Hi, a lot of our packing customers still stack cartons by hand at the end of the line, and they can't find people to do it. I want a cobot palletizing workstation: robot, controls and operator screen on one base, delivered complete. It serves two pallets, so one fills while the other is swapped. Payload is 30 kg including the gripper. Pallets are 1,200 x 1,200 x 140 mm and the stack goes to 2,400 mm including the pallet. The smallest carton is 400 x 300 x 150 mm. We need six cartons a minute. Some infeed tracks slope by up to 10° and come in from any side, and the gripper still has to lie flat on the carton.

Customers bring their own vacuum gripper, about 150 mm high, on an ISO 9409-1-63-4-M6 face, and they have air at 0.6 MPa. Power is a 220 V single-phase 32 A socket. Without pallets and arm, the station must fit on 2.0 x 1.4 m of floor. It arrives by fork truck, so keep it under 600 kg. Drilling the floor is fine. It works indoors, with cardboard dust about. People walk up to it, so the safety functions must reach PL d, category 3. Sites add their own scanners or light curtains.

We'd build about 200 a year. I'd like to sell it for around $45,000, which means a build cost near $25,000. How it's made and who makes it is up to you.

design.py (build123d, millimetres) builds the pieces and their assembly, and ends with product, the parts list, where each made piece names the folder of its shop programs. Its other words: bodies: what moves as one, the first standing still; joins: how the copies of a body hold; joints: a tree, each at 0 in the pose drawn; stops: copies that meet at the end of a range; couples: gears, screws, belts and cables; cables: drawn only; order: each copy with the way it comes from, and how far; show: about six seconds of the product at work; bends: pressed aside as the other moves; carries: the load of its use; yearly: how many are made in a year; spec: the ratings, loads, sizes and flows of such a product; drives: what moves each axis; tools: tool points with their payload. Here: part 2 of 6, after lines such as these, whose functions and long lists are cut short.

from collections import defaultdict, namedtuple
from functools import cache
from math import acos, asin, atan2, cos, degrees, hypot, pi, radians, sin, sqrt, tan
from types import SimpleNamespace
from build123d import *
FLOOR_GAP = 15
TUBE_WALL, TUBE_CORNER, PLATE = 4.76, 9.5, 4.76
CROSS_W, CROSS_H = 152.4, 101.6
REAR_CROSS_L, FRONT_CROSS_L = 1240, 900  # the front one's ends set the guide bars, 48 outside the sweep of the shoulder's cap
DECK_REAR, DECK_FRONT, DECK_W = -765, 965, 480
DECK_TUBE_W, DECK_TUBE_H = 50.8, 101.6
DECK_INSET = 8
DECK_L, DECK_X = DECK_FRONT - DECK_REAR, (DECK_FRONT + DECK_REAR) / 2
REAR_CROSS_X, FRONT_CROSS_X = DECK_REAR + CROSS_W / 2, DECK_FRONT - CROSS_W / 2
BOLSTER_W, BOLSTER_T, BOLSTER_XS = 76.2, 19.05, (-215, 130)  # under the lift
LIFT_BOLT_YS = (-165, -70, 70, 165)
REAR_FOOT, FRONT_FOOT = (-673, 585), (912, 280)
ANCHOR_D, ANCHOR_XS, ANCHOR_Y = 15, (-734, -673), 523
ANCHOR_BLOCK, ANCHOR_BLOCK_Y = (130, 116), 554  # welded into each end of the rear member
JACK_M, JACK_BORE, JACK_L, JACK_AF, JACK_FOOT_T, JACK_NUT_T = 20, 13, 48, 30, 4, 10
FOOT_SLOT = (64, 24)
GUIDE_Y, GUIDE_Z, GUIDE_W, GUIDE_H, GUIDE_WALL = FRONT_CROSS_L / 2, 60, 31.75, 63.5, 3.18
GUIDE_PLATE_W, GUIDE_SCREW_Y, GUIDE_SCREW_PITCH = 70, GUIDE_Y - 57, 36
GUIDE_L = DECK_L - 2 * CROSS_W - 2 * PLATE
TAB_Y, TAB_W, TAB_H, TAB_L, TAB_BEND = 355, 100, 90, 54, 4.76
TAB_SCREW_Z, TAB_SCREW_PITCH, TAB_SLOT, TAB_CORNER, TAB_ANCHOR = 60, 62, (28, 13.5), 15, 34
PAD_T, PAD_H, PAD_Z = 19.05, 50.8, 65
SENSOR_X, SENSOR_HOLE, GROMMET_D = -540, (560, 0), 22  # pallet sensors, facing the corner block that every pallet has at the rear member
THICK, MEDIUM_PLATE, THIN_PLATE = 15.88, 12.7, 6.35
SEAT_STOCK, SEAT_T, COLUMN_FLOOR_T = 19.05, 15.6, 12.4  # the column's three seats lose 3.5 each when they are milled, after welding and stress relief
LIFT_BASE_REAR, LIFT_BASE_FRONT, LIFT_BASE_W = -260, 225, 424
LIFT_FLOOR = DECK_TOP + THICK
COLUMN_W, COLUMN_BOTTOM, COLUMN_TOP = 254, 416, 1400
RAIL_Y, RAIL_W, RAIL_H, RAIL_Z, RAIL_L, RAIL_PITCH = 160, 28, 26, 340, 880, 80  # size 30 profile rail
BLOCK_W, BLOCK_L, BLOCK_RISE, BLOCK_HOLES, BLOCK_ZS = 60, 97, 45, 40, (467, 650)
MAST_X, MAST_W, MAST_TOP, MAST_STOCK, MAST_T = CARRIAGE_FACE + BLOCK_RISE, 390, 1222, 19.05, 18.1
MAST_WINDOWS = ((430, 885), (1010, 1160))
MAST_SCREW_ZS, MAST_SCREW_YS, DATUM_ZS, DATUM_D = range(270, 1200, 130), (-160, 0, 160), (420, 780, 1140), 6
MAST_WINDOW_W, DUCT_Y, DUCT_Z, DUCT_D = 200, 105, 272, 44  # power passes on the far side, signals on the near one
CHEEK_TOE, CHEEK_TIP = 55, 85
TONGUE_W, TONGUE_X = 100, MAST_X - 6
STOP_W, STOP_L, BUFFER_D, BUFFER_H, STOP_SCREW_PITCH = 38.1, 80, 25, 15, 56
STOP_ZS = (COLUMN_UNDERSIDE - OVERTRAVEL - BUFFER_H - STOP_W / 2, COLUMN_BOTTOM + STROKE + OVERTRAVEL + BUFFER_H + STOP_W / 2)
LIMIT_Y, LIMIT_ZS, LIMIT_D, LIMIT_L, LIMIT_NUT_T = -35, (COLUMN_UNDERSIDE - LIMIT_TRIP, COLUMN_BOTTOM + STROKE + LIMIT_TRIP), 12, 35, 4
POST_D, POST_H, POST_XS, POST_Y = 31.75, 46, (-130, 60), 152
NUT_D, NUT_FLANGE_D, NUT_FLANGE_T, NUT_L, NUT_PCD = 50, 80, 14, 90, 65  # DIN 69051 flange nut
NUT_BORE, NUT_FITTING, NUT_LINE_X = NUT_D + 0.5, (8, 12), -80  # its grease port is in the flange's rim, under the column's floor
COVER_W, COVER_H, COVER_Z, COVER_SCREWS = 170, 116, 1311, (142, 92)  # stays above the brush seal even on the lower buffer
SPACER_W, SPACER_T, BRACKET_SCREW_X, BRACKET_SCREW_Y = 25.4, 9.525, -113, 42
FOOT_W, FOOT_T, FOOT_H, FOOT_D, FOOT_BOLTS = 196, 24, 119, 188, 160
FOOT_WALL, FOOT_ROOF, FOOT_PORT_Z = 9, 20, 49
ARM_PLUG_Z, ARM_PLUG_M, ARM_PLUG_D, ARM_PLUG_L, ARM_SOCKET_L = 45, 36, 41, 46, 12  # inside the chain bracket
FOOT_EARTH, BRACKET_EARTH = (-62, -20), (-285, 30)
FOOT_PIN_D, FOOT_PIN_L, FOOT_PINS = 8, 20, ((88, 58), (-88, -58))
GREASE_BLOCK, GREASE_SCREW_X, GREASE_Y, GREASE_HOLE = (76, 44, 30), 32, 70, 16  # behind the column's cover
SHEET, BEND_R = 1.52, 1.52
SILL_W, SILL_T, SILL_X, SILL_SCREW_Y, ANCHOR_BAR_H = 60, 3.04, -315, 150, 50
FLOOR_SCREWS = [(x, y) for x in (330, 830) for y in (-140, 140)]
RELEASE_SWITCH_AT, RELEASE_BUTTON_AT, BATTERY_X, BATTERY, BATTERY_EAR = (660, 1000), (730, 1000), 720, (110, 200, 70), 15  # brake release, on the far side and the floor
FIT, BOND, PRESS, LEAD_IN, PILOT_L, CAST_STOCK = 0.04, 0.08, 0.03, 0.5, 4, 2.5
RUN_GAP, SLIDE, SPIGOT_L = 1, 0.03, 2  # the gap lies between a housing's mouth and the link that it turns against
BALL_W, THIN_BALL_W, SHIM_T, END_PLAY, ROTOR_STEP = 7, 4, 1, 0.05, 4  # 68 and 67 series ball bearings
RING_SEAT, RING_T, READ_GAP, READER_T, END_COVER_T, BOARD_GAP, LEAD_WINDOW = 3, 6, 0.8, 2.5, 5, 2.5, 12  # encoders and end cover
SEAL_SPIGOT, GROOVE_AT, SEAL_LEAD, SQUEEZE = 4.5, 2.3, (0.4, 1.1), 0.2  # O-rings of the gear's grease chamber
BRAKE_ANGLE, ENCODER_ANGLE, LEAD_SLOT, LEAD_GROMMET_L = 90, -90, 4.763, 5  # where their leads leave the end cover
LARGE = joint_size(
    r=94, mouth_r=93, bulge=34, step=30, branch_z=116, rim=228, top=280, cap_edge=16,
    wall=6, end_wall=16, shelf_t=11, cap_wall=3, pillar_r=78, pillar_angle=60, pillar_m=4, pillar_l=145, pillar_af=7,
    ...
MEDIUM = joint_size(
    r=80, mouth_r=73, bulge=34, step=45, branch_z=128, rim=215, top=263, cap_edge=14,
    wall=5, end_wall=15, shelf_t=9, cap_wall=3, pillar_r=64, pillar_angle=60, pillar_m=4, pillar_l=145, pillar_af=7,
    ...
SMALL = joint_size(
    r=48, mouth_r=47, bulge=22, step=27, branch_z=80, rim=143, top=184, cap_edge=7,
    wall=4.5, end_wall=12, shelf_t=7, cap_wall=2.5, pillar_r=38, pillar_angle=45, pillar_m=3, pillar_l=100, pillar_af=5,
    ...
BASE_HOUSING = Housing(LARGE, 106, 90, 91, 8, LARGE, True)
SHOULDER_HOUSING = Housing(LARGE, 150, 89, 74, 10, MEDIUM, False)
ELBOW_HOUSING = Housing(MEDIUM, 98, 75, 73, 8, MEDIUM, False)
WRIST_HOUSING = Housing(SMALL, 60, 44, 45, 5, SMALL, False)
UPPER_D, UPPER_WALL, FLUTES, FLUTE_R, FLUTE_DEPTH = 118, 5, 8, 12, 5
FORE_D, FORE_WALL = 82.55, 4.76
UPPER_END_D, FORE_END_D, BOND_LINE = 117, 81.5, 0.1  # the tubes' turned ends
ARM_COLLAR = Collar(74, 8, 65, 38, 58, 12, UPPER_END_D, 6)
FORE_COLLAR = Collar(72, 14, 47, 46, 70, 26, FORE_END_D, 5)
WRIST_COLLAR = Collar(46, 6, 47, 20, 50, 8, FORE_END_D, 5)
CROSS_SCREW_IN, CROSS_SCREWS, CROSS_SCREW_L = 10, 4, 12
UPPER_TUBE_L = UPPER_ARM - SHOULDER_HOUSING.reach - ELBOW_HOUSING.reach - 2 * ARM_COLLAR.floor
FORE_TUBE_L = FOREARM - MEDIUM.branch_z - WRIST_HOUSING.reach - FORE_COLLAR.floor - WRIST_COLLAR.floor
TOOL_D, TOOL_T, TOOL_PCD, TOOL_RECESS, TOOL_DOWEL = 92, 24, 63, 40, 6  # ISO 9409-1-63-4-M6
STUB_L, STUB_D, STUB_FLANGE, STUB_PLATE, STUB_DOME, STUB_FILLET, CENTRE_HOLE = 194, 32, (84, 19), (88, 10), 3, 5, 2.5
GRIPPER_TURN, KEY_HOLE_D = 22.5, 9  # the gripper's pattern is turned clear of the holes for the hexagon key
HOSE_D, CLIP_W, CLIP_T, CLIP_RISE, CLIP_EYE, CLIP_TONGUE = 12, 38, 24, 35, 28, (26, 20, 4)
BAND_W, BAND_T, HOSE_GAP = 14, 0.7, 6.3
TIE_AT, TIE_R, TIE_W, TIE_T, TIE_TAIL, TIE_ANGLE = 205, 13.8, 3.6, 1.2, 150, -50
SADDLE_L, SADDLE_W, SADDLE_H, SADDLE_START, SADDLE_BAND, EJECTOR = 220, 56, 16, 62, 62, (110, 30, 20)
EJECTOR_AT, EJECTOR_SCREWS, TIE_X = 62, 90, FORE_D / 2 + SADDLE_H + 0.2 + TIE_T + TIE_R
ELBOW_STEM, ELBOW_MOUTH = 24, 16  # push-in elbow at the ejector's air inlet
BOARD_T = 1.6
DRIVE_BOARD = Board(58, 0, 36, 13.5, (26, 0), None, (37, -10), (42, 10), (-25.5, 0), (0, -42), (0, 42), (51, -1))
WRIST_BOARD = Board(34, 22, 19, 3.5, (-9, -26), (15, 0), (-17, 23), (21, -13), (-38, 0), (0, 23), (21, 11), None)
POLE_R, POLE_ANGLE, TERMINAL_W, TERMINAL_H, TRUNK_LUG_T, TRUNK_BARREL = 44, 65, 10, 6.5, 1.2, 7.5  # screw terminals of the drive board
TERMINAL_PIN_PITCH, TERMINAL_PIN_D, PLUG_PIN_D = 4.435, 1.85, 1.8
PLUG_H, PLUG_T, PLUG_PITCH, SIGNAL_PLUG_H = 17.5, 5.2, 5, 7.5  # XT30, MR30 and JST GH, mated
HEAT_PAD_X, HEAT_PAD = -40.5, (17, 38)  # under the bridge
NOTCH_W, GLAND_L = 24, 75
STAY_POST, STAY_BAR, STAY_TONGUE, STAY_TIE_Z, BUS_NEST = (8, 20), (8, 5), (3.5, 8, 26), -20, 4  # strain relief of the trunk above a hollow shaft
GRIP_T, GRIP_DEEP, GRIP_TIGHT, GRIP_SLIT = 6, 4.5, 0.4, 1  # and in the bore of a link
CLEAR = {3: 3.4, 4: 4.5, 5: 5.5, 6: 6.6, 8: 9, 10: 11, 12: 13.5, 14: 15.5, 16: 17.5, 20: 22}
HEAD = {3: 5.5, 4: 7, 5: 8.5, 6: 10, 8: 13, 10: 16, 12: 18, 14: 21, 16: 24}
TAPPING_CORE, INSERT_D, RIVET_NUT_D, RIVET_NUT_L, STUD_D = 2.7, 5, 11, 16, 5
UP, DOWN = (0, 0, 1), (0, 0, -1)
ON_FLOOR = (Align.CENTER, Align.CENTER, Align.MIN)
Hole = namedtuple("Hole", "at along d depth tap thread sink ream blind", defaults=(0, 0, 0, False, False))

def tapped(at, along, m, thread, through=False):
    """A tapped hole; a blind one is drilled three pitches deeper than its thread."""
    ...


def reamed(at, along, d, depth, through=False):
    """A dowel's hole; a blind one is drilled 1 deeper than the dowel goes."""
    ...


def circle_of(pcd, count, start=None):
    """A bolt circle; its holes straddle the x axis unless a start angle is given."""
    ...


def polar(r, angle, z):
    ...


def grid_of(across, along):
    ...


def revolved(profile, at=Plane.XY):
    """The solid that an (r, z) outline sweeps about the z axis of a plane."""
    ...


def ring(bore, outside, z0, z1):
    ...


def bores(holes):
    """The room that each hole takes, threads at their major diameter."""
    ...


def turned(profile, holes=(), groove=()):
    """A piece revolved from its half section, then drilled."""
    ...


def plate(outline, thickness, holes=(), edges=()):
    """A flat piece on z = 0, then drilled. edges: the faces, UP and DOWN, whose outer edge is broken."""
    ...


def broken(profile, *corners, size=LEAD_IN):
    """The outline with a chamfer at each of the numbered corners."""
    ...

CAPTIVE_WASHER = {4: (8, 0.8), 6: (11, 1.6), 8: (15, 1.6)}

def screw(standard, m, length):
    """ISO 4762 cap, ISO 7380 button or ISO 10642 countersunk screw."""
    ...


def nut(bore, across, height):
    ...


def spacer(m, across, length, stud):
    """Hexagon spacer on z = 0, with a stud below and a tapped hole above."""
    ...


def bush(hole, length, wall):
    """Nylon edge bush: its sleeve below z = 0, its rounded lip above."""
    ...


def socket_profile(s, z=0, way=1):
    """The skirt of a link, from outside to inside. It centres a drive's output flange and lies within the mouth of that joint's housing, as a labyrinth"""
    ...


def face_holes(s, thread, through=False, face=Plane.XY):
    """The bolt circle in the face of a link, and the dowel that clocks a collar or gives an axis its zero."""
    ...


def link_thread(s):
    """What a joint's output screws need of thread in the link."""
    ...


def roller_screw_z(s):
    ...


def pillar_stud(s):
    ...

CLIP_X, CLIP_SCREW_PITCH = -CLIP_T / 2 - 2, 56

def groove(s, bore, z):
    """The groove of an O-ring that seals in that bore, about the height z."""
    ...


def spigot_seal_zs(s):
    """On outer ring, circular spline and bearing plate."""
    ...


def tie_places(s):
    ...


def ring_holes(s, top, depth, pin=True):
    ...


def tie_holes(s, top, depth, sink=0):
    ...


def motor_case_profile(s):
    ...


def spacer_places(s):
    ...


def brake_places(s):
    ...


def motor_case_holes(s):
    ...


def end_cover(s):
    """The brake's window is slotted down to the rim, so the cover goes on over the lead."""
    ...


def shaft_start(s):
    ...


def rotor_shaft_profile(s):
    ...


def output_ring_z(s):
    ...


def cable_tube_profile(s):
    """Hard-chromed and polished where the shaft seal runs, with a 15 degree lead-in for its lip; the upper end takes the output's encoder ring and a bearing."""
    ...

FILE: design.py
def make_small_motor_case():
    sink = 1.12 * SMALL.tie_m
    with BuildPart() as piece:
        add(turned(motor_case_profile(SMALL), motor_case_holes(SMALL)))
        with Locations(*[(x, y, SMALL.z_shelf) for x, y in tie_places(SMALL)]):
            Cone(sink, sink + 1, 1, align=ON_FLOOR, mode=Mode.SUBTRACT)  # the countersink runs out into the wall
    return piece.part


def make_large_end_cover():
    return end_cover(LARGE)


def make_medium_end_cover():
    return end_cover(MEDIUM)


def make_small_end_cover():
    return end_cover(SMALL)


def make_large_rotor_shaft():
    return turned(rotor_shaft_profile(LARGE))


def make_medium_rotor_shaft():
    return turned(rotor_shaft_profile(MEDIUM))


def make_small_rotor_shaft():
    return turned(rotor_shaft_profile(SMALL))


def make_large_cable_tube():
    return turned(cable_tube_profile(LARGE))


def make_medium_cable_tube():
    return turned(cable_tube_profile(MEDIUM))


def make_small_cable_tube():
    return turned(cable_tube_profile(SMALL))


POLES = [polar(POLE_R, k * POLE_ANGLE, 0)[:2] for k in (-1, 1)]  # minus and plus


def phase_places(b):
    return [(b.motor[0], b.motor[1] + k * b.pitch) for k in (-1, 0, 1)]


def power_sockets(b):
    return [p for p in (b.tube_power, b.branch_power) if p]


def board(sizes, s):
    r, stretch, hole = sizes[:3]
    with BuildPart() as piece:
        with BuildSketch():
            with Locations((-stretch / 2, 0)):
                SlotCenterToCenter(stretch, 2 * r) if stretch else Circle(r)
            Circle(hole / 2, mode=Mode.SUBTRACT)
            with Locations(*spacer_places(s)):
                Circle((4.3 if s.small_m == 4 else 3.2) / 2, mode=Mode.SUBTRACT)
            with Locations(*power_sockets(sizes)), GridLocations(1, PLUG_PITCH, 1, 2):
                Circle(PLUG_PIN_D / 2, mode=Mode.SUBTRACT)
            if sizes is DRIVE_BOARD:
                with Locations(*POLES, *phase_places(sizes)), GridLocations(TERMINAL_PIN_PITCH, TERMINAL_PIN_PITCH, 3, 3):
                    Circle(TERMINAL_PIN_D / 2, mode=Mode.SUBTRACT)
            else:
                with Locations(*phase_places(sizes)):
                    Circle(PLUG_PIN_D / 2, mode=Mode.SUBTRACT)
        extrude(amount=BOARD_T)
    return piece.part


def make_drive_board():
    return board(DRIVE_BOARD, LARGE)


def make_wrist_board():
    return board(WRIST_BOARD, SMALL)


# Bought parts of a joint, most of them where they lie in the stack, the small ones on their own z = 0.
def roller_inner_ring(s):
    places = circle_of(s.out_pcd, s.out_n)
    holes = [Hole((x, y, s.z_case), DOWN, d, depth) for x, y in places for d, depth in ((CLEAR[s.out_m], s.roller_w), (HEAD[s.out_m] + 1, s.z_case - roller_screw_z(s)))]
    r, middle, vee = s.split_d / 2 - 0.05, s.z_roller + s.roller_w / 2, s.roller_w / 8
    bore, (wider, deep) = s.hub_d / 2, SEAL_LEAD
    return turned([(bore + wider, s.z_roller), (r, s.z_roller), (r, middle - vee), (r + vee, middle), (r, middle + vee), (r, s.z_case), (bore, s.z_case), (bore, s.z_roller + deep)], holes)


def roller_holes(s):
    return [tapped((x, y, s.z_case), DOWN, m, s.roller_w, True) for m, spots in ((s.ring_m, circle_of(s.ring_pcd, s.ring_n)), (s.tie_m, tie_places(s))) for x, y in spots]


def roller_outer_ring(s):
    """Its lip seal, which runs on the hardened inner ring and keeps the grease in, isn't drawn"""
    r, middle, vee, rim, pilot = s.split_d / 2, s.z_roller + s.roller_w / 2, s.roller_w / 8, s.gear_d / 2 - 0.005, (s.spigot_d - FIT) / 2
    return turned([(r, s.z_roller), (rim, s.z_roller), (rim, s.z_case), (pilot, s.z_case), (pilot, s.z_case + SEAL_SPIGOT), (r, s.z_case + SEAL_SPIGOT), (r, middle + vee), (r + vee, middle), (r, middle - vee)],
                  roller_holes(s), groove(s, s.spigot_d, spigot_seal_zs(s)[0]))


def flexspline(s):
    boss, cup, top, wall = s.z_hub + s.boss_t, s.cup_d / 2, s.z_plate - 1, s.cup_d / 100
    return turned([(s.boss_bore / 2, s.z_hub), (s.boss_d / 2, s.z_hub), (s.boss_d / 2, boss - wall), (cup, boss - wall), (cup, top), (cup - wall, top), (cup - wall, boss), (s.boss_bore / 2, boss)],
                  [Hole((x, y, boss), DOWN, CLEAR[s.boss_m], s.boss_t) for x, y in circle_of(s.boss_pcd, 8)])


def circular_spline(s):
    teeth, pilot, rim, low, recess = s.cup_d / 2 + 0.1, s.spigot_d / 2, (s.gear_d - FIT) / 2, s.z_spline - SEAL_SPIGOT, s.z_plate - SEAL_SPIGOT - 0.2
    mouth = [(pilot + SEAL_LEAD[0], s.z_plate), (pilot, s.z_plate - SEAL_LEAD[1])]
    return turned([(teeth, low), (pilot - FIT / 2, low), (pilot - FIT / 2, s.z_spline), (rim, s.z_spline), (rim, s.z_plate), *mouth, (pilot, recess), (teeth, recess)],
                  ring_holes(s, s.z_plate, s.spline_w) + tie_holes(s, s.z_plate, s.spline_w), groove(s, s.spigot_d, spigot_seal_zs(s)[1]))


def wave_generator(s):
    return turned(ring(s.shaft_d - 1.5, 0.98 * s.cup_d - 0.2, shaft_start(s), s.z_plate - 1))


def bearing_ring(bore, outside, width, outer):
    r, far, ridge = bore / 2 + 0.16 * (outside - bore) + 0.05 * outer, (outside if outer else bore) / 2, (outside - bore) / 8
    return turned([(far, 0), (r, 0), (r, width / 2 - ridge), (r + ridge, width / 2), (r, width / 2 + ridge), (r, width), (far, width)])


def ball_ring(s, outer):
    return bearing_ring(s.shaft_d, s.ball_d, BALL_W, outer)


def tube_bearing_ring(s, outer):
    return bearing_ring(s.journal_d, s.thin_ball_d, THIN_BALL_W, outer)


def shim(s):
    """Chosen at assembly to leave the end play, so that the two bearings take the wave generator's thrust both ways."""
    return turned(ring(s.ball_d - 5, s.ball_d - 0.2, END_PLAY, SHIM_T))


def shaft_seal(s):
    """Keeps the reducer's grease out of the hollow shaft; its lip is drawn 0.1 into the cable tube."""
    r, lip = s.seal_d / 2, s.tube_d / 2 - 0.1
    return turned([(lip, 0), (lip + 0.6, 0), (lip + 1, 0.6 * s.seal_w), (r - 0.8, 0.6 * s.seal_w), (r - 0.8, 0), (r, 0), (r, s.seal_w), (lip + 0.8, s.seal_w)])


def ring_screw(s):
    outside, thickness = CAPTIVE_WASHER[s.ring_m]
    with BuildPart() as piece:
        add(screw("ISO4762", s.ring_m, s.ring_l))
        Cylinder(outside / 2, thickness, align=(Align.CENTER, Align.CENTER, Align.MAX))
    return piece.part


def coil_r(s):
    return s.stator_d / 2 - 3.5


def stator(s):
    bore, iron, coil, top = s.rotor_d / 2 + 0.6, (s.stator_d - BOND) / 2, coil_r(s), s.z_stack + s.stack_l
    return turned([(bore + 1, s.z_stack - s.winding), (coil, s.z_stack - s.winding), (coil, s.z_stack), (iron, s.z_stack), (iron, top), (coil, top), (coil, top + s.winding),
                   (bore + 1, top + s.winding), (bore, top), (bore, s.z_stack)])


def rotor(s):
    return turned(ring(s.shaft_d + ROTOR_STEP, s.rotor_d, s.z_stack, s.z_stack + s.stack_l))


def brake_screw_z(s):
    return s.z_brake + s.brake_l - s.small_m - 0.5


def brake_disc_r(s):
    return s.brake_r - s.small_m / 2 - 1.5


def brake_body(s):
    r, room, bore, z, m = s.brake_d / 2, brake_disc_r(s) + 0.5, s.shaft_d / 2 + 4, s.z_brake, s.small_m
    return turned([(bore, z), (r, z), (r, z + s.brake_l), (bore, z + s.brake_l), (bore, z + 8.2), (room, z + 8.2), (room, z + 4.8), (bore, z + 4.8)],
                  [Hole((x, y, z + s.brake_l), DOWN, d, depth) for x, y in brake_places(s) for d, depth in ((CLEAR[m], s.brake_l), (HEAD[m] + 1.5, z + s.brake_l - brake_screw_z(s)))])


def brake_disc(s):
    bore, hub, r, z = s.shaft_d / 2 - 0.75, s.shaft_d / 2 + 3, brake_disc_r(s), s.z_brake
    return turned([(bore, z + 2), (hub, z + 2), (hub, z + 5), (r, z + 5), (r, z + 8), (hub, z + 8), (hub, z + 13), (bore, z + 13)])


def reader_r(s):
    return s.brake_r + 3.5


def encoder_reader(s):
    """Reads both rings from above."""
    with BuildPart() as piece:
        add(revolved(ring(s.journal_d + 1, 2 * reader_r(s), s.z_reader, s.z_cover)))
        with Locations((0, 0, s.z_reader - 3)), PolarLocations(reader_r(s) - 3, 1, ENCODER_ANGLE):
            Box(4, 9, 6)  # socket
        add(bores([Hole((x, y, s.z_cover), DOWN, CLEAR[3], READER_T) for x, y in brake_places(s)]), mode=Mode.SUBTRACT)
    return piece.part


def motor_encoder_ring(s):
    return turned(broken(ring(s.shaft_d - 3, s.shaft_d + 10, s.z_ring, s.z_ring + RING_T), 0, size=0.3))


def output_encoder_ring(s):
    return turned(broken(ring(s.journal_d + 0.02, s.shaft_d - 4.5, output_ring_z(s), s.z_ring + RING_T), 0, size=0.2))


def cap_pillar(s):
    return spacer(s.pillar_m, s.pillar_af, s.pillar_l, pillar_stud(s))


def board_spacer(s):
    return turned(ring(s.small_m + 0.3, s.small_m + 3, 0, BOARD_GAP))


def cable_bush(s):
    return bush(s.tube_d - 2 * s.tube_wall, 6, 0.7)


def make_heat_pad():
    """As squeezed between the end cover and the transistors under the board."""
    return plate(outline(*HEAT_PAD, 2, (HEAT_PAD_X, 0)), BOARD_GAP - 1)


terminal_holes = [tapped((0, 0, TERMINAL_H), DOWN, 5, TERMINAL_H, True)]


def make_board_terminal():
    return plate(outline(TERMINAL_W, TERMINAL_W), TERMINAL_H, terminal_holes)  # its nine pins aren't drawn


def mated_plug(poles, pitch):
    """A socket on the board with its plug in it, keyed by two chamfers; the poles lie along y."""
    with BuildPart() as piece:
        with BuildSketch() as shell:
            Rectangle(PLUG_T, (poles - 1) * pitch + PLUG_T)
            chamfer(shell.vertices().group_by(Axis.Y)[0], 1.5)
        extrude(amount=PLUG_H - 3.5)
        with GridLocations(1, pitch, 1, poles):
            Cylinder(1.6, PLUG_H, align=ON_FLOOR)  # sleeved solder cups
    return piece.part


def make_power_plug():
    return mated_plug(2, PLUG_PITCH)


def make_motor_plug():
    return mated_plug(3, WRIST_BOARD.pitch)


# The trunk is held at both ends of each hollow shaft, so it twists only between them, and its lugs bear neither twist nor weight.
def lane(s, k):
    """Where the two power wires (-1, 1) and the bus (0) lie in a branch: across it, and above its axis."""
    rise = 4 if s.z_heads > s.branch_z else -1.5
    return (k * (s.power_d / 2 + 0.2), rise) if k else (0, s.power_d + rise)


STAY_SCREWS, TONGUE_FACE = [(x, y) for x, y in spacer_places(LARGE) if x < 0], -LARGE.power_d / 2


def tongue_section():
    with BuildSketch() as section, Locations((TONGUE_FACE - STAY_TONGUE[0] / 2, 0)):
        RectangleRounded(*STAY_TONGUE[:2], 1)
    return section.sketch


def make_trunk_stay():
    """Stands on a drive board's two rear screws; its tongue reaches into the hollow shaft, with the wires tied to it."""
    (post_d, height), (width, thickness), root = STAY_POST, STAY_BAR, TONGUE_FACE - STAY_BAR[0] / 2
    with BuildPart() as piece:
        with BuildSketch(Plane.XY.offset(height)):
            for x, y in STAY_SCREWS:
                SlotCenterPoint(((x + root) / 2, y / 2), (x, y), width - 1)
        extrude(amount=-thickness)
        with Locations(*STAY_SCREWS):
            Cylinder(post_d / 2, height, align=ON_FLOOR)
        extrude(Plane.XY.offset(height) * tongue_section(), height + STAY_TONGUE[2], dir=DOWN)
        add(bores([Hole((x, y, height), DOWN, CLEAR[4], height) for x, y in STAY_SCREWS]), mode=Mode.SUBTRACT)
    return piece.part


def make_trunk_tie():
    """Drawn tight round the tongue, the two power wires and the bus."""
    side, back, front = lane(LARGE, 1)[0] + LARGE.power_d / 2, TONGUE_FACE - STAY_TONGUE[0], BUS_NEST + LARGE.bus_d / 2
    half = [(back, STAY_TONGUE[1] / 2), (-0.8, side), (1.8, side), (front, 1.2)]
    with BuildPart() as piece:
        with BuildSketch() as bundle:
            Polygon(*half[::-1], *[(x, -y) for x, y in half], align=None)
            offset(amount=1)
            with Locations((front + 1.5, 0)):
                Rectangle(3, 4)
            Polygon(*half[::-1], *[(x, -y) for x, y in half], align=None, mode=Mode.SUBTRACT)
        extrude(amount=TIE_W / 2, both=True)
    return piece.part


def grip_outline(h):
    """A slit rubber disc for the bore of a link; pushed in, it closes on the trunk and the bus."""
    s, r = h.size, (h.mate.pilot_d + GRIP_TIGHT) / 2
    (across, rise), (_, above) = lane(s, 1), lane(s, 0)
    with BuildSketch() as flat:
        Circle(r)
        with Locations((rise, 0)):
            SlotCenterToCenter(2 * across, s.power_d, 90, mode=Mode.SUBTRACT)
            Rectangle(2 * r, GRIP_SLIT, align=(Align.MIN, Align.CENTER), mode=Mode.SUBTRACT)
        with Locations((above, 0)):
            Circle(s.bus_d / 2, mode=Mode.SUBTRACT)
    return flat.sketch


def make_base_grip():
    return plate(grip_outline(BASE_HOUSING), GRIP_T)


def make_shoulder_grip():
    return plate(grip_outline(SHOULDER_HOUSING), GRIP_T)


def make_elbow_grip():
    return plate(grip_outline(ELBOW_HOUSING), GRIP_T)


# ---------------------------------------------------------------- foot, link tubes and tool
def foot_profile():
    """The round body; the square flange is added to it."""
    r, inner, pilot, roof = FOOT_D / 2, FOOT_D / 2 - FOOT_WALL, LARGE.pilot_d / 2, FOOT_H - FOOT_ROOF
    return broken([(inner, 0), (r, 0), (r, FOOT_H), *socket_profile(LARGE, FOOT_H), (pilot, FOOT_H), (pilot, roof), (inner - 9, roof), (inner - 3, roof - 6)], 2, 9)


def foot_holes():
    return ([Hole((x, y, FOOT_T), DOWN, CLEAR[12], FOOT_T) for x, y in grid_of(FOOT_BOLTS, FOOT_BOLTS)]
            + face_holes(LARGE, FOOT_ROOF, True, Plane.XY.offset(FOOT_H)) + [reamed((x, y, 0), UP, FOOT_PIN_D + SLIDE, FOOT_PIN_L / 2 + 1) for x, y in FOOT_PINS]
            + [tapped((-FOOT_D / 2, 0, ARM_PLUG_Z), (1, 0, 0), ARM_PLUG_M, FOOT_WALL + 5, True), tapped((FOOT_D / 2, 0, FOOT_PORT_Z), (-1, 0, 0), 32, FOOT_WALL + 5, True)]
            + [tapped((*FOOT_EARTH, FOOT_H - FOOT_ROOF), UP, 5, 12.5)] + [tapped((x, -FOOT_W / 2, FOOT_T / 2 + 4), (0, 1, 0), 5, 6) for x in (-58, 0)])  # the last two are for the rating plate


def make_foot():
    with BuildPart() as piece:
        with BuildSketch():
            RectangleRounded(FOOT_W, FOOT_W, 6)
            Circle(FOOT_D / 2 - 2, mode=Mode.SUBTRACT)
        extrude(amount=FOOT_T)
        add(revolved(foot_profile()))
        add(bores(foot_holes()), mode=Mode.SUBTRACT)
    return piece.part


def make_arm_socket():
    """Everything that enters the foot passes this socket, so the arm comes off as a whole"""
    r, collar = ARM_PLUG_M / 2, ARM_PLUG_D / 2
    with BuildPart() as piece:
        add(revolved([(0, -ARM_SOCKET_L), (r, -ARM_SOCKET_L), (r, 0), (collar, 0), (collar, 4), (r - 1, 4), (r - 1, 20), (0, 20)]))
        with Locations((r - 1, 0, 4)):
            Box(2, 3, 16, align=ON_FLOOR)  # key
    return piece.part


def make_arm_plug():
    r, collar = ARM_PLUG_M / 2, ARM_PLUG_D / 2
    with BuildPart() as piece:
        add(revolved([(0, 20), (r - 0.95, 20), (r - 0.95, 4), (collar, 4), (collar, 24), (collar - 1.5, 26), (collar - 1.5, ARM_PLUG_L), (0, ARM_PLUG_L)]))
        with Locations((r - 1, 0, 4)):
            Box(2.2, 3.1, 16, align=ON_FLOOR, mode=Mode.SUBTRACT)
    return piece.part


# The collars are dowelled to their housings, and the tubes are bonded in a fixture that holds both housings' bores in line.
# A link is then one piece, like a cast one; it comes off its drives by the ring screws under the caps.
def collar_profile(c, s, spigot):
    """A collar on z = 0: with a spigot it is screwed to a branch, without one it has a socket for a joint's drive."""
    socket = c.tube_d / 2 + BOND_LINE
    outside = [(c.r, 0), (c.r, c.rim), (c.lip_r, c.lip), (c.lip_r, c.length), (socket, c.length), (socket, c.floor)]
    if spigot:
        pilot = (s.pilot_d - FIT) / 2
        return broken([*outside, (pilot - 4, c.floor), (pilot - 4, -PILOT_L), (pilot, -PILOT_L), (pilot, 0)], 3, 4, 8)
    return broken([*outside, (s.pilot_d / 2, c.floor), (s.pilot_d / 2, 0), *socket_profile(s, 0, -1)[::-1]], 3, 4, 7)


def cross_holes(r, z, hole):
    return [hole((x, y, z), (-x / r, -y / r, 0)) for x, y in circle_of(2 * r, CROSS_SCREWS)]


def cross_screw_r(c):
    return c.lip_r - 0.5


def collar_holes(c, s, spigot):
    m = c.cross_m
    holes = cross_holes(c.lip_r, c.length - CROSS_SCREW_IN, lambda at, along: Hole(at, along, CLEAR[m], c.lip_r - c.tube_d / 2 + 1, sink=2.24 * m + 1))
    if spigot:
        return holes + [Hole((x, y, 0), UP, CLEAR[s.out_m], c.floor) for x, y in circle_of(s.out_pcd, s.out_n)] + [reamed((s.pin_r, 0, 0), UP, s.pin_d + SLIDE, c.floor, True)]
    return holes + face_holes(s, link_thread(s), face=Plane((0, 0, 0), x_dir=(1, 0, 0), z_dir=DOWN))


def make_arm_collar():
    return turned(collar_profile(ARM_COLLAR, MEDIUM, True), collar_holes(ARM_COLLAR, MEDIUM, True))


def make_forearm_collar():
    return turned(collar_profile(FORE_COLLAR, MEDIUM, False), collar_holes(FORE_COLLAR, MEDIUM, False))


def make_wrist_collar():
    return turned(collar_profile(WRIST_COLLAR, SMALL, True), collar_holes(WRIST_COLLAR, SMALL, True))


def tube_holes(first, last, length, wall):
    ends = (first.length - first.floor - CROSS_SCREW_IN, length - (last.length - last.floor - CROSS_SCREW_IN))
    return [h for z in ends for h in cross_holes(first.tube_d / 2, z, lambda at, along: tapped(at, along, first.cross_m, wall + 0.5, True))]


upper_tube_holes = tube_holes(ARM_COLLAR, ARM_COLLAR, UPPER_TUBE_L, UPPER_WALL)
forearm_tube_holes = tube_holes(FORE_COLLAR, WRIST_COLLAR, FORE_TUBE_L, FORE_WALL)


def upper_section():
    """The wall follows the flutes; the cross screws go into the lands between them."""
    with BuildSketch() as bore:
        Circle(UPPER_D / 2 - UPPER_WALL)
        with PolarLocations(UPPER_D / 2 - FLUTE_DEPTH + FLUTE_R, FLUTES, 180 / FLUTES):
            Circle(FLUTE_R + UPPER_WALL - 1, mode=Mode.SUBTRACT)
    with BuildSketch() as section:
        Circle(UPPER_D / 2)
        with PolarLocations(UPPER_D / 2 - FLUTE_DEPTH + FLUTE_R, FLUTES, 180 / FLUTES):
            Circle(FLUTE_R, mode=Mode.SUBTRACT)
        add(bore.sketch, mode=Mode.SUBTRACT)
    return section.sketch


def turned_ends(first, last, length):
    """What is turned off a link tube, so that its ends fit the collars whatever the extrusion's tolerance."""
    r, far = first.tube_d / 2, first.tube_d / 2 + 2
    end = lambda c: [(r - LEAD_IN, 0), (r, LEAD_IN), (r, c.length - c.floor + 0.5), (far, c.length - c.floor + 0.5), (far, 0)]
    return [end(first), [(x, length - z) for x, z in end(last)]]


upper_tube_ends, forearm_tube_ends = turned_ends(ARM_COLLAR, ARM_COLLAR, UPPER_TUBE_L), turned_ends(FORE_COLLAR, WRIST_COLLAR, FORE_TUBE_L)


def make_upper_arm_tube():
    with BuildPart() as piece:
        extrude(upper_section(), UPPER_TUBE_L, dir=UP)
        add([revolved(end) for end in upper_tube_ends] + bores(upper_tube_holes), mode=Mode.SUBTRACT)
    return piece.part


def make_forearm_tube():
    with BuildPart() as piece:
        add(revolved(ring(FORE_D - 2 * FORE_WALL, FORE_D, 0, FORE_TUBE_L)))
        add([revolved(end) for end in forearm_tube_ends] + bores(forearm_tube_holes), mode=Mode.SUBTRACT)
    return piece.part


def tool_face_holes(z, thread, through, turn=0):
    """ISO 9409-1-63-4-M6, in a face that looks down."""
    return [tapped((x, y, z), UP, 6, thread, through) for x, y in circle_of(TOOL_PCD, 4, 45 + turn)] + [reamed(polar(TOOL_PCD / 2, turn, z), UP, TOOL_DOWEL, thread if through else 9, through)]


tool_flange_profile = broken([(0, 0), (0, 6 - TOOL_T), (TOOL_RECESS / 2, 6 - TOOL_T), (TOOL_RECESS / 2, -TOOL_T), (TOOL_D / 2 - 2, -TOOL_T), (TOOL_D / 2, 4 - TOOL_T), (TOOL_D / 2, 0), *socket_profile(SMALL)], 3, 6)
tool_flange_holes = face_holes(SMALL, link_thread(SMALL)) + tool_face_holes(-TOOL_T, 13, False)

# The stub is turned in one piece, and repeats the tool flange's face at its lower end
STUB_NECK = (STUB_PLATE[1] + STUB_DOME - STUB_L, -STUB_FLANGE[1])
stub_profile = broken([(0, 4), (0, 6 + CENTRE_HOLE - STUB_L), (CENTRE_HOLE, 6 - STUB_L), (TOOL_RECESS / 2, 6 - STUB_L), (TOOL_RECESS / 2, -STUB_L), (STUB_PLATE[0] / 2, -STUB_L), (STUB_PLATE[0] / 2, STUB_PLATE[1] - STUB_L),
                       (STUB_D / 2 + STUB_FILLET + 1, STUB_NECK[0]), (STUB_D / 2, STUB_NECK[0]), (STUB_D / 2, STUB_NECK[1]), (STUB_FLANGE[0] / 2, STUB_NECK[1]), (STUB_FLANGE[0] / 2, 0),
                       ((TOOL_RECESS - FIT) / 2, 0), ((TOOL_RECESS - FIT) / 2, 4)], 4, 5, 6, 10, 11, 13)
stub_flange_holes = [Hole((x, y, 0), DOWN, CLEAR[6], STUB_FLANGE[1]) for x, y in circle_of(TOOL_PCD, 4)] + [reamed((TOOL_PCD / 2, 0, 0), DOWN, TOOL_DOWEL + SLIDE, 8)]
stub_plate_holes = (tool_face_holes(-STUB_L, STUB_PLATE[1] + STUB_DOME, True, GRIPPER_TURN)
                    + [Hole((x, y, -STUB_L), UP, KEY_HOLE_D, STUB_PLATE[1] + STUB_DOME) for x, y in circle_of(TOOL_PCD, 4)])


def make_tool_flange():
    return turned(tool_flange_profile, tool_flange_holes)


def make_tool_stub():
    with BuildPart() as piece:
        with BuildSketch(Plane.XZ) as half:
            Polygon(*stub_profile, align=None)
            fillet([v for v in half.vertices() if abs(v.X - STUB_D / 2) < 1e-6], STUB_FILLET)
        revolve(axis=Axis.Z)
        add(bores(stub_flange_holes + stub_plate_holes), mode=Mode.SUBTRACT)
    return piece.part


# ---------------------------------------------------------------- hose fittings, drawn about the link's z axis and standing out along +x
def hose_clip(c):
    """An eye for the two hoses over a collar's cone, with a tongue that a band clamp holds on its lip."""
    r, (width, length, thickness) = c.lip_r, CLIP_TONGUE
    with BuildPart() as piece:
        with BuildSketch():
            with Locations((r + (CLIP_RISE + CLIP_W / 2 - 8) / 2, 0)):
                RectangleRounded(CLIP_RISE + CLIP_W / 2 + 8, CLIP_W, 5)
            with Locations((r + CLIP_RISE, 0)):
                Circle(CLIP_EYE / 2, mode=Mode.SUBTRACT)
        extrude(amount=CLIP_T)
        with BuildSketch():
            Circle(r + thickness)
            with Locations((r, 0)):
                Rectangle(r, width, mode=Mode.INTERSECT)
        extrude(amount=-length)
        add(revolved([(0, -length), (r, -length), (r, 0), (c.r, c.lip - c.rim), (0, c.lip - c.rim)]), mode=Mode.SUBTRACT)
    return piece.part


def make_elbow_clip():
    return hose_clip(ARM_COLLAR)


def make_forearm_clip():
    return hose_clip(FORE_COLLAR)


def make_shoulder_clip():
    with BuildPart() as piece:
        with BuildSketch():
            with Locations(((CLIP_RISE + CLIP_W / 2) / 2, 0)):
                RectangleRounded(CLIP_RISE + CLIP_W / 2, CLIP_W, 5)
            with Locations((3, 0)):
                Rectangle(6, CLIP_SCREW_PITCH + 14)
            with Locations((CLIP_RISE, 0)):
                Circle(CLIP_EYE / 2, mode=Mode.SUBTRACT)
        extrude(amount=CLIP_T / 2, both=True)
        add(bores([Hole((6, y * CLIP_SCREW_PITCH / 2, 0), (-1, 0, 0), CLEAR[5], 6) for y in (-1, 1)]), mode=Mode.SUBTRACT)
    return piece.part


def band_loop(r, over, width):
    """The line of a band round a tube of radius r and over a tongue that reaches radius over."""
    corner = asin(width / 2 / over)
    leave = corner + acos(r / over)
    at = lambda radius, angle: (radius * cos(angle), radius * sin(angle))
    with BuildSketch() as loop:
        with BuildLine():
            ThreePointArc(at(over, -corner), (over, 0), at(over, corner))
            Line(at(over, corner), at(r, leave))
            ThreePointArc(at(r, leave), (-r, 0), at(r, -leave))
            Line(at(r, -leave), at(over, -corner))
        make_face()
    return loop.sketch


def band_clamp(r, worm_angle):
    width, _, thickness = CLIP_TONGUE
    with BuildPart() as piece:
        extrude(band_loop(r + BAND_T, r + thickness + BAND_T, width + 0.3), BAND_W / 2, both=True)
        with PolarLocations(r + 5, 1, worm_angle):
            Box(10, 22, BAND_W)
            with Locations((1, 14, 0)):
                Cylinder(3.5, 8, rotation=(90, 0, 0))
        extrude(band_loop(r, r + thickness, width), BAND_W, both=True, mode=Mode.SUBTRACT)
    return piece.part


def ejector_screws():
    return [EJECTOR_AT + k * EJECTOR_SCREWS / 2 for k in (-1, 1)]


def make_ejector_saddle():
    """Lies on the forearm and reaches over the wrist collar; the band runs through a window above its tongue."""
    r, (width, _, thickness) = FORE_D / 2, CLIP_TONGUE
    with BuildPart() as piece:
        with BuildSketch():
            with Locations((r + (SADDLE_H - 8) / 2, 0)):
                RectangleRounded(SADDLE_H + 8, SADDLE_W, 4)
        extrude(amount=SADDLE_L)
        Cylinder(r, SADDLE_L, align=ON_FLOOR, mode=Mode.SUBTRACT)
        Cylinder(WRIST_COLLAR.lip_r + 0.5, WRIST_HOUSING.reach + WRIST_COLLAR.length - SADDLE_START + 1, align=ON_FLOOR, mode=Mode.SUBTRACT)
        with BuildSketch(Plane.XY.offset(SADDLE_BAND)):
            Circle(r + thickness + 3)
            with BuildSketch(mode=Mode.SUBTRACT):
                Circle(r + thickness)
                Rectangle(4 * r, width, mode=Mode.INTERSECT)
        extrude(amount=BAND_W / 2 + 1, both=True, mode=Mode.SUBTRACT)
        with Locations((r + SADDLE_H, 0, TIE_AT)):  # bridge for the hoses' tie
            Box(4.2, 6, TIE_W + 7, align=(Align.MIN, Align.CENTER, Align.CENTER))
            Box(1.75, 6, TIE_W + 1, align=(Align.MIN, Align.CENTER, Align.CENTER), mode=Mode.SUBTRACT)
        add(bores([Hole((r + SADDLE_H, 0, z), (-1, 0, 0), INSERT_D, 8) for z in ejector_screws()]), mode=Mode.SUBTRACT)
    return piece.part


def make_thread_insert():
    return turned(ring(4, INSERT_D, -6, 0))


ejector_inlet = tapped((EJECTOR[2] / 2, 0, 17 - EJECTOR[0] / 2), UP, 5, 6)

def make_vacuum_ejector():
    length, width, height = EJECTOR
    with BuildPart() as piece:
        Box(height, width, length - 34, align=(Align.MIN, Align.CENTER, Align.CENTER))
        fillet(piece.edges().filter_by(Axis.Z).group_by(Axis.X)[-1], 3)
        Box(4, width, length, align=(Align.MIN, Align.CENTER, Align.CENTER))
        with Locations((height + 9, 0, 22)):
            Box(18, width - 4, 28)  # pilot valves
        with Locations((height / 2 + 1, width / 2, -20)):
            Cylinder(8, 16, rotation=(90, 0, 0))  # push-in vacuum port for the gripper's hose
            Cylinder(5, 16, rotation=(90, 0, 0), mode=Mode.SUBTRACT)
        add(bores([Hole((4, 0, z - EJECTOR_AT), (-1, 0, 0), CLEAR[4], 4) for z in ejector_screws()] + [ejector_inlet]), mode=Mode.SUBTRACT)
    return piece.part


def make_tube_elbow():
    mouth = Plane((0, 0, ELBOW_STEM), z_dir=(0, 1, 0))
    with BuildPart() as piece:
        add(revolved([(0, -4), (2.5, -4), (2.5, 0), (3.5, 0), (3.5, ELBOW_STEM), (0, ELBOW_STEM)]))
        add(revolved([(0, -5), (4, -5), (5.5, -3.5), (5.5, ELBOW_MOUTH - 3), (4.5, ELBOW_MOUTH - 3), (4.5, ELBOW_MOUTH - 1.5), (6, ELBOW_MOUTH - 1.5), (6, ELBOW_MOUTH), (0, ELBOW_MOUTH)], mouth))
    return piece.part


def make_hose_tie():
    """Binds the two hoses to the saddle before they part; its tail is left long."""
    with BuildPart() as piece:
        with BuildSketch():
            Circle(TIE_R + TIE_T)
            with PolarLocations(TIE_R, 1, TIE_ANGLE):
                Rectangle(5, 5, align=(Align.MIN, Align.CENTER))
                Rectangle(TIE_TAIL, TIE_T, align=(Align.MIN, Align.CENTER))
            Circle(TIE_R, mode=Mode.SUBTRACT)
        extrude(amount=TIE_W / 2, both=True)
    return piece.part


def make_hose_gland():
    with BuildPart() as piece:
        add(nut(26, 38, 8))
        add(revolved([(13, -9), (16, -9), (16, 8), (19, 8), (19, 30), (16, 34), (15, GLAND_L), (13, GLAND_L)]))
    return piece.part


# ---------------------------------------------------------------- base
def box_tube(w, h, length, holes=(), mitred=False, wall=TUBE_WALL, corner=TUBE_CORNER):
    """Rectangular tube along x, w wide in y; a mitred one is longest on its -y side."""
    with BuildPart() as piece:
        with BuildSketch(Plane.YZ):
            RectangleRounded(w, h, corner)
            RectangleRounded(w - 2 * wall, h - 2 * wall, corner - wall, mode=Mode.SUBTRACT)
        extrude(amount=length / 2, both=True)
        if mitred:
            with BuildSketch():
                Polygon((-length / 2 - 1, -w / 2 - 1), (length / 2 + 1, -w / 2 - 1), (length / 2 - w - 1, w / 2 + 1), (w + 1 - length / 2, w / 2 + 1), align=None)
            extrude(amount=h, both=True, mode=Mode.INTERSECT)
        if holes:
            add(bores(holes), mode=Mode.SUBTRACT)
    return piece.part


def outline(w, h, corner=0, centre=(0, 0), rounds=(), windows=(), slots=()):
    """A flat rectangle with round holes (x, y, d), windows (x, y, w, h, r) and slots (x, y, length, width, angle)."""
    with BuildSketch() as flat:
        with Locations(centre):
            RectangleRounded(w, h, corner) if corner else Rectangle(w, h)
        if rounds or windows or slots:
            add(openings(rounds, windows, slots), mode=Mode.SUBTRACT)
    return flat.sketch


def openings(rounds=(), windows=(), slots=()):
    with BuildSketch() as cuts:
        for x, y, d in rounds:
            with Locations((x, y)):
                Circle(d / 2)
        for x, y, w, h, r in windows:
            with Locations((x, y)):
                RectangleRounded(w, h, r) if r else Rectangle(w, h)
        for x, y, length, width, angle in slots:
            with Locations((x, y)):
                SlotOverall(length, width, angle)
    return cuts.sketch


def folded(line, thickness, radius):
    """The section of a bent sheet whose outside follows the line, turning left at each corner."""
    ways = [(Vector(b) - Vector(a)).normalized() for a, b in zip(line, line[1:])]
    lefts = [Vector(-w.Y, w.X) for w in ways]
    inner = [Vector(p) + (a + b) * (thickness / (1 + a.dot(b))) for p, a, b in zip(line, [lefts[0], *lefts], [*lefts, lefts[-1]])]
    section = Face(Wire.make_polygon([*map(Vector, line), *inner[::-1]]))
    for corners, r in ((line[1:-1], radius + thickness), (inner[1:-1], radius)):
        section = section.fillet_2d(r, [v for v in section.vertices() if any((Vector(v) - Vector(p)).length < 1e-6 for p in corners)])
    return section


SENSOR_SCREW_PITCH = 40
deck_rail_holes = [tapped((x * (SENSOR_X - DECK_X) + k * SENSOR_SCREW_PITCH / 2, 0, -DECK_TUBE_H / 2), UP, 4, TUBE_WALL, True) for x in (-1, 1) for k in (-1, 1)]


def make_deck_rail():
    return box_tube(DECK_TUBE_W, DECK_TUBE_H, DECK_L, deck_rail_holes, mitred=True)


def make_deck_end():
    return box_tube(DECK_TUBE_W, DECK_TUBE_H, DECK_W, mitred=True)


BOLSTER_L = DECK_W - 2 * DECK_TUBE_W
bolster_holes = [tapped((0, y, BOLSTER_T), DOWN, 16, BOLSTER_T, True) for y in LIFT_BOLT_YS]
LIFT_BOLTS = [(x, y) for x in BOLSTER_XS for y in LIFT_BOLT_YS]


def make_deck_bolster():
    return plate(outline(BOLSTER_W, BOLSTER_L), BOLSTER_T, bolster_holes)


SILL_SCREWS = [(SILL_X, y * SILL_SCREW_Y) for y in (-1, 1)]
BATTERY_SCREWS = [(BATTERY_X, y * (BATTERY[1] / 2 + BATTERY_EAR)) for y in (-1, 1)]


def deck_plate_outline():
    return outline(DECK_L - 2 * DECK_INSET, DECK_W - 2 * DECK_INSET, 5, (DECK_X, 0),
                   [(x, y, CLEAR[16]) for x, y in LIFT_BOLTS] + [(x, y, RIVET_NUT_D) for x, y in FLOOR_SCREWS + SILL_SCREWS + BATTERY_SCREWS] + [(*SENSOR_HOLE, GROMMET_D + 10)])


def make_deck_plate():
    return plate(deck_plate_outline(), PLATE, edges=[UP])


def make_rivet_nut():
    return turned(ring(8, RIVET_NUT_D, -RIVET_NUT_L, 0))  # its flush head and the bulge behind the wall aren't drawn


def cross_member_holes(middle, foot, inward):
    """A cross member lies along its own x, which is the station's y; its own y is the station's -x."""
    side = -inward * CROSS_W / 2
    holes = [Hole((k * foot[1], middle - foot[0], -CROSS_H / 2), UP, CLEAR[16], TUBE_WALL) for k in (-1, 1)]
    return holes + [Hole((k * GUIDE_SCREW_Y, side, GUIDE_Z - FLOOR_GAP - CROSS_H / 2 + z * GUIDE_SCREW_PITCH / 2), (0, inward, 0), RIVET_NUT_D, TUBE_WALL) for k in (-1, 1) for z in (-1, 1)]


rear_cross_holes = (cross_member_holes(REAR_CROSS_X, REAR_FOOT, 1) + [Hole((k * REAR_FOOT[1], REAR_CROSS_X - REAR_FOOT[0], CROSS_H / 2), DOWN, 19, TUBE_WALL) for k in (-1, 1)]
                    + [Hole((k * ANCHOR_Y, REAR_CROSS_X - x, z * CROSS_H / 2), (0, 0, -z), 19 if z > 0 else CLEAR[JACK_M], TUBE_WALL) for k in (-1, 1) for x in ANCHOR_XS for z in (-1, 1)])
front_cross_holes = cross_member_holes(FRONT_CROSS_X, FRONT_FOOT, -1)
FOOT_SLOTS = [(k * FRONT_FOOT[1], FRONT_CROSS_X - FRONT_FOOT[0], *FOOT_SLOT, 0) for k in (-1, 1)]


def make_rear_cross_member():
    return box_tube(CROSS_W, CROSS_H, REAR_CROSS_L - 2 * PLATE, rear_cross_holes)


def make_front_cross_member():
    with BuildPart() as piece:
        add(box_tube(CROSS_W, CROSS_H, FRONT_CROSS_L - 2 * PLATE, front_cross_holes))
        extrude(openings(slots=FOOT_SLOTS), CROSS_H, mode=Mode.SUBTRACT)
    return piece.part


anchor_block_holes = ([tapped((x - REAR_CROSS_X, ANCHOR_Y - ANCHOR_BLOCK_Y, THICK), DOWN, JACK_M, THICK, True) for x in ANCHOR_XS]
                      + [tapped((REAR_FOOT[0] - REAR_CROSS_X, REAR_FOOT[1] - ANCHOR_BLOCK_Y, THICK), DOWN, 16, THICK, True)])


def anchor_block_outline():
    return outline(*ANCHOR_BLOCK, 8)


def make_anchor_block():
    """Carries a levelling foot and two jack screws between the webs of the rear member"""
    return plate(anchor_block_outline(), THICK, anchor_block_holes)


def make_jack_screw():
    with BuildPart() as piece:
        add(nut(JACK_BORE, JACK_AF, JACK_FOOT_T))
        add(revolved(broken(ring(JACK_BORE, JACK_M, 0, JACK_L), 2)))
    return piece.part


def cross_cap_outline():
    return outline(CROSS_W, CROSS_H, TUBE_CORNER)


def make_cross_member_cap():
    return plate(cross_cap_outline(), PLATE)


pad_holes = [tapped((k * TAB_SCREW_PITCH / 2, TAB_SCREW_Z - PAD_Z, PAD_T), DOWN, 12, PAD_T, True) for k in (-1, 1)]


def make_bracket_pad():
    return plate(outline(TAB_W, PAD_H), PAD_T, pad_holes)


floor_bracket_holes = [Hole((TAB_ANCHOR, 0, PLATE), DOWN, ANCHOR_D, PLATE)]


def make_floor_bracket():
    with BuildPart() as piece:
        extrude(Plane.XZ * folded([(0, TAB_H), (0, 0), (TAB_L, 0)], PLATE, TAB_BEND), TAB_W / 2, both=True)
        fillet(piece.edges().filter_by(Axis.X).group_by(Axis.Z)[-1] + piece.edges().filter_by(Axis.Z).group_by(Axis.X)[-1], TAB_CORNER)
        extrude(Plane.YZ * openings(slots=[(k * TAB_SCREW_PITCH / 2, TAB_SCREW_Z, *TAB_SLOT, 90) for k in (-1, 1)]), PLATE, mode=Mode.SUBTRACT)
        add(bores(floor_bracket_holes), mode=Mode.SUBTRACT)
    return piece.part


guide_bar_holes = [Hole((0, 0, -GUIDE_H / 2), UP, 5, GUIDE_WALL)]  # vent


def make_guide_bar():
    return box_tube(GUIDE_W, GUIDE_H, GUIDE_L, guide_bar_holes, wall=GUIDE_WALL, corner=2 * GUIDE_WALL)


def guide_plate_outline():
    return outline(GUIDE_PLATE_W, GUIDE_H, 3, (GUIDE_PLATE_W / 2, 0), [(GUIDE_Y - GUIDE_SCREW_Y, k * GUIDE_SCREW_PITCH / 2, CLEAR[8]) for k in (-1, 1)])


def make_guide_bar_plate():
    return plate(guide_plate_outline(), PLATE)


def make_levelling_foot():
    with BuildPart() as piece:
        add(revolved([(0, 0), (32, 0), (32, 4), (13, 6), (8, 6), (8, 80), (0, 80)]))
        with BuildSketch(Plane.XY.offset(80)):
            RegularPolygon(4, 6, major_radius=False)
        extrude(amount=-8, mode=Mode.SUBTRACT)
    return piece.part


def make_pallet_sensor():
    with BuildPart() as piece:
        Box(26, 32, 18, align=ON_FLOOR)
        with Locations((0, -16, 10)):
            Cylinder(6, 2, rotation=(90, 0, 0))
        extrude(outline(SENSOR_SCREW_PITCH + 12, 20, 3, rounds=[(k * SENSOR_SCREW_PITCH / 2, 0, CLEAR[4]) for k in (-1, 1)]), 3)
    return piece.part


# ---------------------------------------------------------------- lift
POSTS = [(x, y * POST_Y) for x in POST_XS for y in (-1, 1)]
FRAME_EARTH = (112, 112)
lift_base_holes = [tapped((x, y, THICK), DOWN, 10, THICK, True) for x, y in POSTS] + [tapped((*FRAME_EARTH, THICK), DOWN, 5, THICK, True)]
MAST_MIDDLE = MAST_X + MAST_T / 2
lift_base_holes += [Hole((MAST_MIDDLE, y, 0), UP, CLEAR[8], THICK, sink=2.24 * 8) for y in MAST_SCREW_YS]


def lift_base_outline():
    return outline(LIFT_BASE_FRONT - LIFT_BASE_REAR, LIFT_BASE_W, 10, ((LIFT_BASE_FRONT + LIFT_BASE_REAR) / 2, 0),
                   [(x, y, CLEAR[16]) for x, y in LIFT_BOLTS], [(sum(BOLSTER_XS) / 2, 0, 260, 230, 30)])


def make_lift_base():
    return plate(lift_base_outline(), THICK, lift_base_holes)


# The mast and the carriage are drawn flat: their y is the station's z, and their machined face is on top.
# The mast is ground as a loose plate and then screwed between the cheeks, so no weld bends it; one rail is pushed against three dowels.
RAIL_SCREW_ZS = [RAIL_Z + RAIL_PITCH * (k + 0.5) for k in range(RAIL_L // RAIL_PITCH)]
DATUMS = [(RAIL_Y + (RAIL_W + DATUM_D) / 2, z) for z in DATUM_ZS]
mast_holes = ([tapped((x, z, MAST_T), DOWN, 8, MAST_T, True) for x, z in [(k * RAIL_Y, z) for k in (-1, 1) for z in RAIL_SCREW_ZS] + [(k * STOP_SCREW_PITCH / 2, z) for k in (-1, 1) for z in STOP_ZS]]
              + [Hole((-LIMIT_Y, z, MAST_T), DOWN, LIMIT_D + 0.2, MAST_T) for z in LIMIT_ZS] + [reamed((x, z, MAST_T), DOWN, DATUM_D, MAST_T, True) for x, z in DATUMS]
              + [tapped((k * MAST_W / 2, z, MAST_T / 2), (-k, 0, 0), 8, 16) for k in (-1, 1) for z in MAST_SCREW_ZS] + [tapped((y, LIFT_FLOOR, MAST_T / 2), (0, 1, 0), 8, 21) for y in MAST_SCREW_YS])


def mast_outline():
    return outline(MAST_W, MAST_TOP - LIFT_FLOOR, 0, (0, (MAST_TOP + LIFT_FLOOR) / 2), [(k * DUCT_Y, DUCT_Z, DUCT_D) for k in (-1, 1)], [(0, (a + b) / 2, MAST_WINDOW_W, b - a, 40) for a, b in MAST_WINDOWS])


def make_mast():
    return plate(mast_outline(), MAST_T, mast_holes)


def cheek_outline():
    front, rear = MAST_X + MAST_T + 8, LIFT_BASE_REAR + 12
    with BuildSketch() as flat:
        Polygon((rear, LIFT_FLOOR), (front, LIFT_FLOOR), (front, MAST_TOP), (front - CHEEK_TIP, MAST_TOP), (rear, LIFT_FLOOR + CHEEK_TOE), align=None)
        with BuildSketch(mode=Mode.SUBTRACT) as window:
            Polygon((rear + 85, LIFT_FLOOR + 70), (front - 85, LIFT_FLOOR + 70), (front - 85, MAST_TOP - 200), align=None)
            fillet(window.vertices(), 25)
        add(openings([(MAST_MIDDLE, z, CLEAR[8]) for z in MAST_SCREW_ZS]), mode=Mode.SUBTRACT)
    return flat.sketch


def make_mast_cheek():
    return plate(cheek_outline(), THIN_PLATE)


stop_holes = [Hole((0, k * STOP_SCREW_PITCH / 2, STOP_W), DOWN, CLEAR[8], STOP_W, sink=2.24 * 8) for k in (-1, 1)] + [tapped((STOP_W / 2, 0, STOP_W / 2), (-1, 0, 0), 6, 15)]


def make_stop_block():
    return plate(outline(STOP_W, STOP_L), STOP_W, stop_holes)


def make_buffer():
    return turned([(0, -12), (3, -12), (3, 0), (BUFFER_D / 2, 0), (BUFFER_D / 2, BUFFER_H - 2), (BUFFER_D / 2 - 2, BUFFER_H), (0, BUFFER_H)])


def make_limit_sensor():
    return turned(broken(ring(0, LIMIT_D, -LIMIT_L, 0), 1, 2))


def rail_section(play=0):
    with BuildSketch(Plane.XZ) as section:
        Rectangle(RAIL_W + 2 * play, RAIL_H + play, align=(Align.CENTER, Align.MIN))
        with Locations(*[(k * (RAIL_W / 2 + play), 13) for k in (-1, 1)]):
            Circle(4, mode=Mode.SUBTRACT)
    return section.sketch


def make_rail():
    with BuildPart() as piece:
        extrude(rail_section(), RAIL_L, dir=(0, 1, 0))
        add(bores([Hole((0, z - RAIL_Z, RAIL_H), DOWN, d, depth) for z in RAIL_SCREW_ZS for d, depth in ((CLEAR[8], RAIL_H), (HEAD[8] + 1, 12))]), mode=Mode.SUBTRACT)
    return piece.part


block_holes = [tapped((x, y, BLOCK_RISE), DOWN, 8, 12) for x, y in grid_of(BLOCK_HOLES, BLOCK_HOLES)]


def make_rail_block():
    with BuildPart() as piece:
        with Locations((0, 0, 6)):
            Box(BLOCK_W, BLOCK_L - 27, BLOCK_RISE - 6, align=ON_FLOOR)
            Box(BLOCK_W - 2, BLOCK_L, BLOCK_RISE - 7, align=ON_FLOOR)  # end caps and wipers
        extrude(rail_section(0.03), BLOCK_L, both=True, mode=Mode.SUBTRACT)
        add(bores(block_holes), mode=Mode.SUBTRACT)
    return piece.part


COLUMN_L = COLUMN_TOP - SEAT_T - COLUMN_BOTTOM
COLUMN_MIDDLE = COLUMN_BOTTOM + COLUMN_L / 2
column_holes = ([tapped((COVER_Z - COLUMN_MIDDLE + z, -COLUMN_W / 2, x), (0, 1, 0), 5, TUBE_WALL, True) for x, z in grid_of(*COVER_SCREWS)]
                + [Hole((COVER_Z - COLUMN_MIDDLE, -COLUMN_W / 2, 0), (0, 1, 0), 50, TUBE_WALL)])  # hand hole under the cover
GREASE_Z = sum(BLOCK_ZS) / 2
column_holes += [h for k in (-1, 1) for h in (Hole((COVER_Z - COLUMN_MIDDLE, -COLUMN_W / 2, k * GREASE_SCREW_X), (0, 1, 0), CLEAR[5], TUBE_WALL, sink=2.24 * 5),
                                              Hole((GREASE_Z - COLUMN_MIDDLE, k * GREASE_Y, -COLUMN_W / 2), UP, GREASE_HOLE, TUBE_WALL))]
grease_block_holes = [tapped((k * GREASE_SCREW_X, 0, 0), DOWN, 5, 10) for k in (-1, 1)]


def make_grease_distributor():
    """One nipple, sunk behind the column's cover, feeds the four rail blocks and the ball nut."""
    width, height, depth = GREASE_BLOCK
    with BuildPart() as piece:
        extrude(outline(width, height, 2), -depth)
        add([revolved([(5, -13), (14, -13), (14, 0), (0, 0), (0, -1), (2, -1), (3.3, -3), (2.4, -6), (5, -8)])] + bores(grease_block_holes), mode=Mode.SUBTRACT)
    return piece.part


def make_column():
    return box_tube(COLUMN_W, COLUMN_W, COLUMN_L, column_holes)


def cover_outline():
    return outline(COVER_W, COVER_H, 3, rounds=[(x, y, CLEAR[5]) for x, y in grid_of(*COVER_SCREWS)])


def make_column_cover():
    return plate(cover_outline(), SHEET)


BRACKET_SCREWS = [(BRACKET_SCREW_X, k * BRACKET_SCREW_Y) for k in (-1, 1)]
column_top_holes = ([tapped((x, y, SEAT_T), DOWN, m, SEAT_T, True) for m, spots in ((12, grid_of(FOOT_BOLTS, FOOT_BOLTS)), (8, BRACKET_SCREWS)) for x, y in spots]
                    + [reamed((x, y, SEAT_T), DOWN, FOOT_PIN_D, FOOT_PIN_L / 2) for x, y in FOOT_PINS])


def column_top_outline():
    return outline(COLUMN_W, COLUMN_W, TUBE_CORNER, rounds=[(0, 0, 120)])


def make_column_top():
    return plate(column_top_outline(), SEAT_T, column_top_holes, [UP])


NUT_SCREWS = [p for k, p in enumerate(circle_of(NUT_PCD, 8, 0)) if k % 4]  # DIN 69051 hole pattern 1
column_bottom_holes = [tapped((x, y, 0), UP, 8, COLUMN_FLOOR_T, True) for x, y in NUT_SCREWS] + [Hole((NUT_LINE_X, 0, 0), UP, GREASE_HOLE, COLUMN_FLOOR_T)]


def column_bottom_outline(bore=NUT_BORE):
    with BuildSketch() as flat:
        RectangleRounded(COLUMN_W, COLUMN_W, TUBE_CORNER)
        with Locations((TONGUE_X / 2, 0)):
            RectangleRounded(TONGUE_X, TONGUE_W, 5)  # runs between the two buffers, and past the limit sensors
        Circle(bore / 2, mode=Mode.SUBTRACT)
    return flat.sketch


def make_column_bottom():
    return plate(column_bottom_outline(), COLUMN_FLOOR_T, column_bottom_holes)


BLOCK_SCREWS = [(k * RAIL_Y + x, z + y) for k in (-1, 1) for z in BLOCK_ZS for x, y in grid_of(BLOCK_HOLES, BLOCK_HOLES)]
carriage_holes = [Hole((x, z, SEAT_T), DOWN, CLEAR[8], SEAT_T) for x, z in BLOCK_SCREWS]
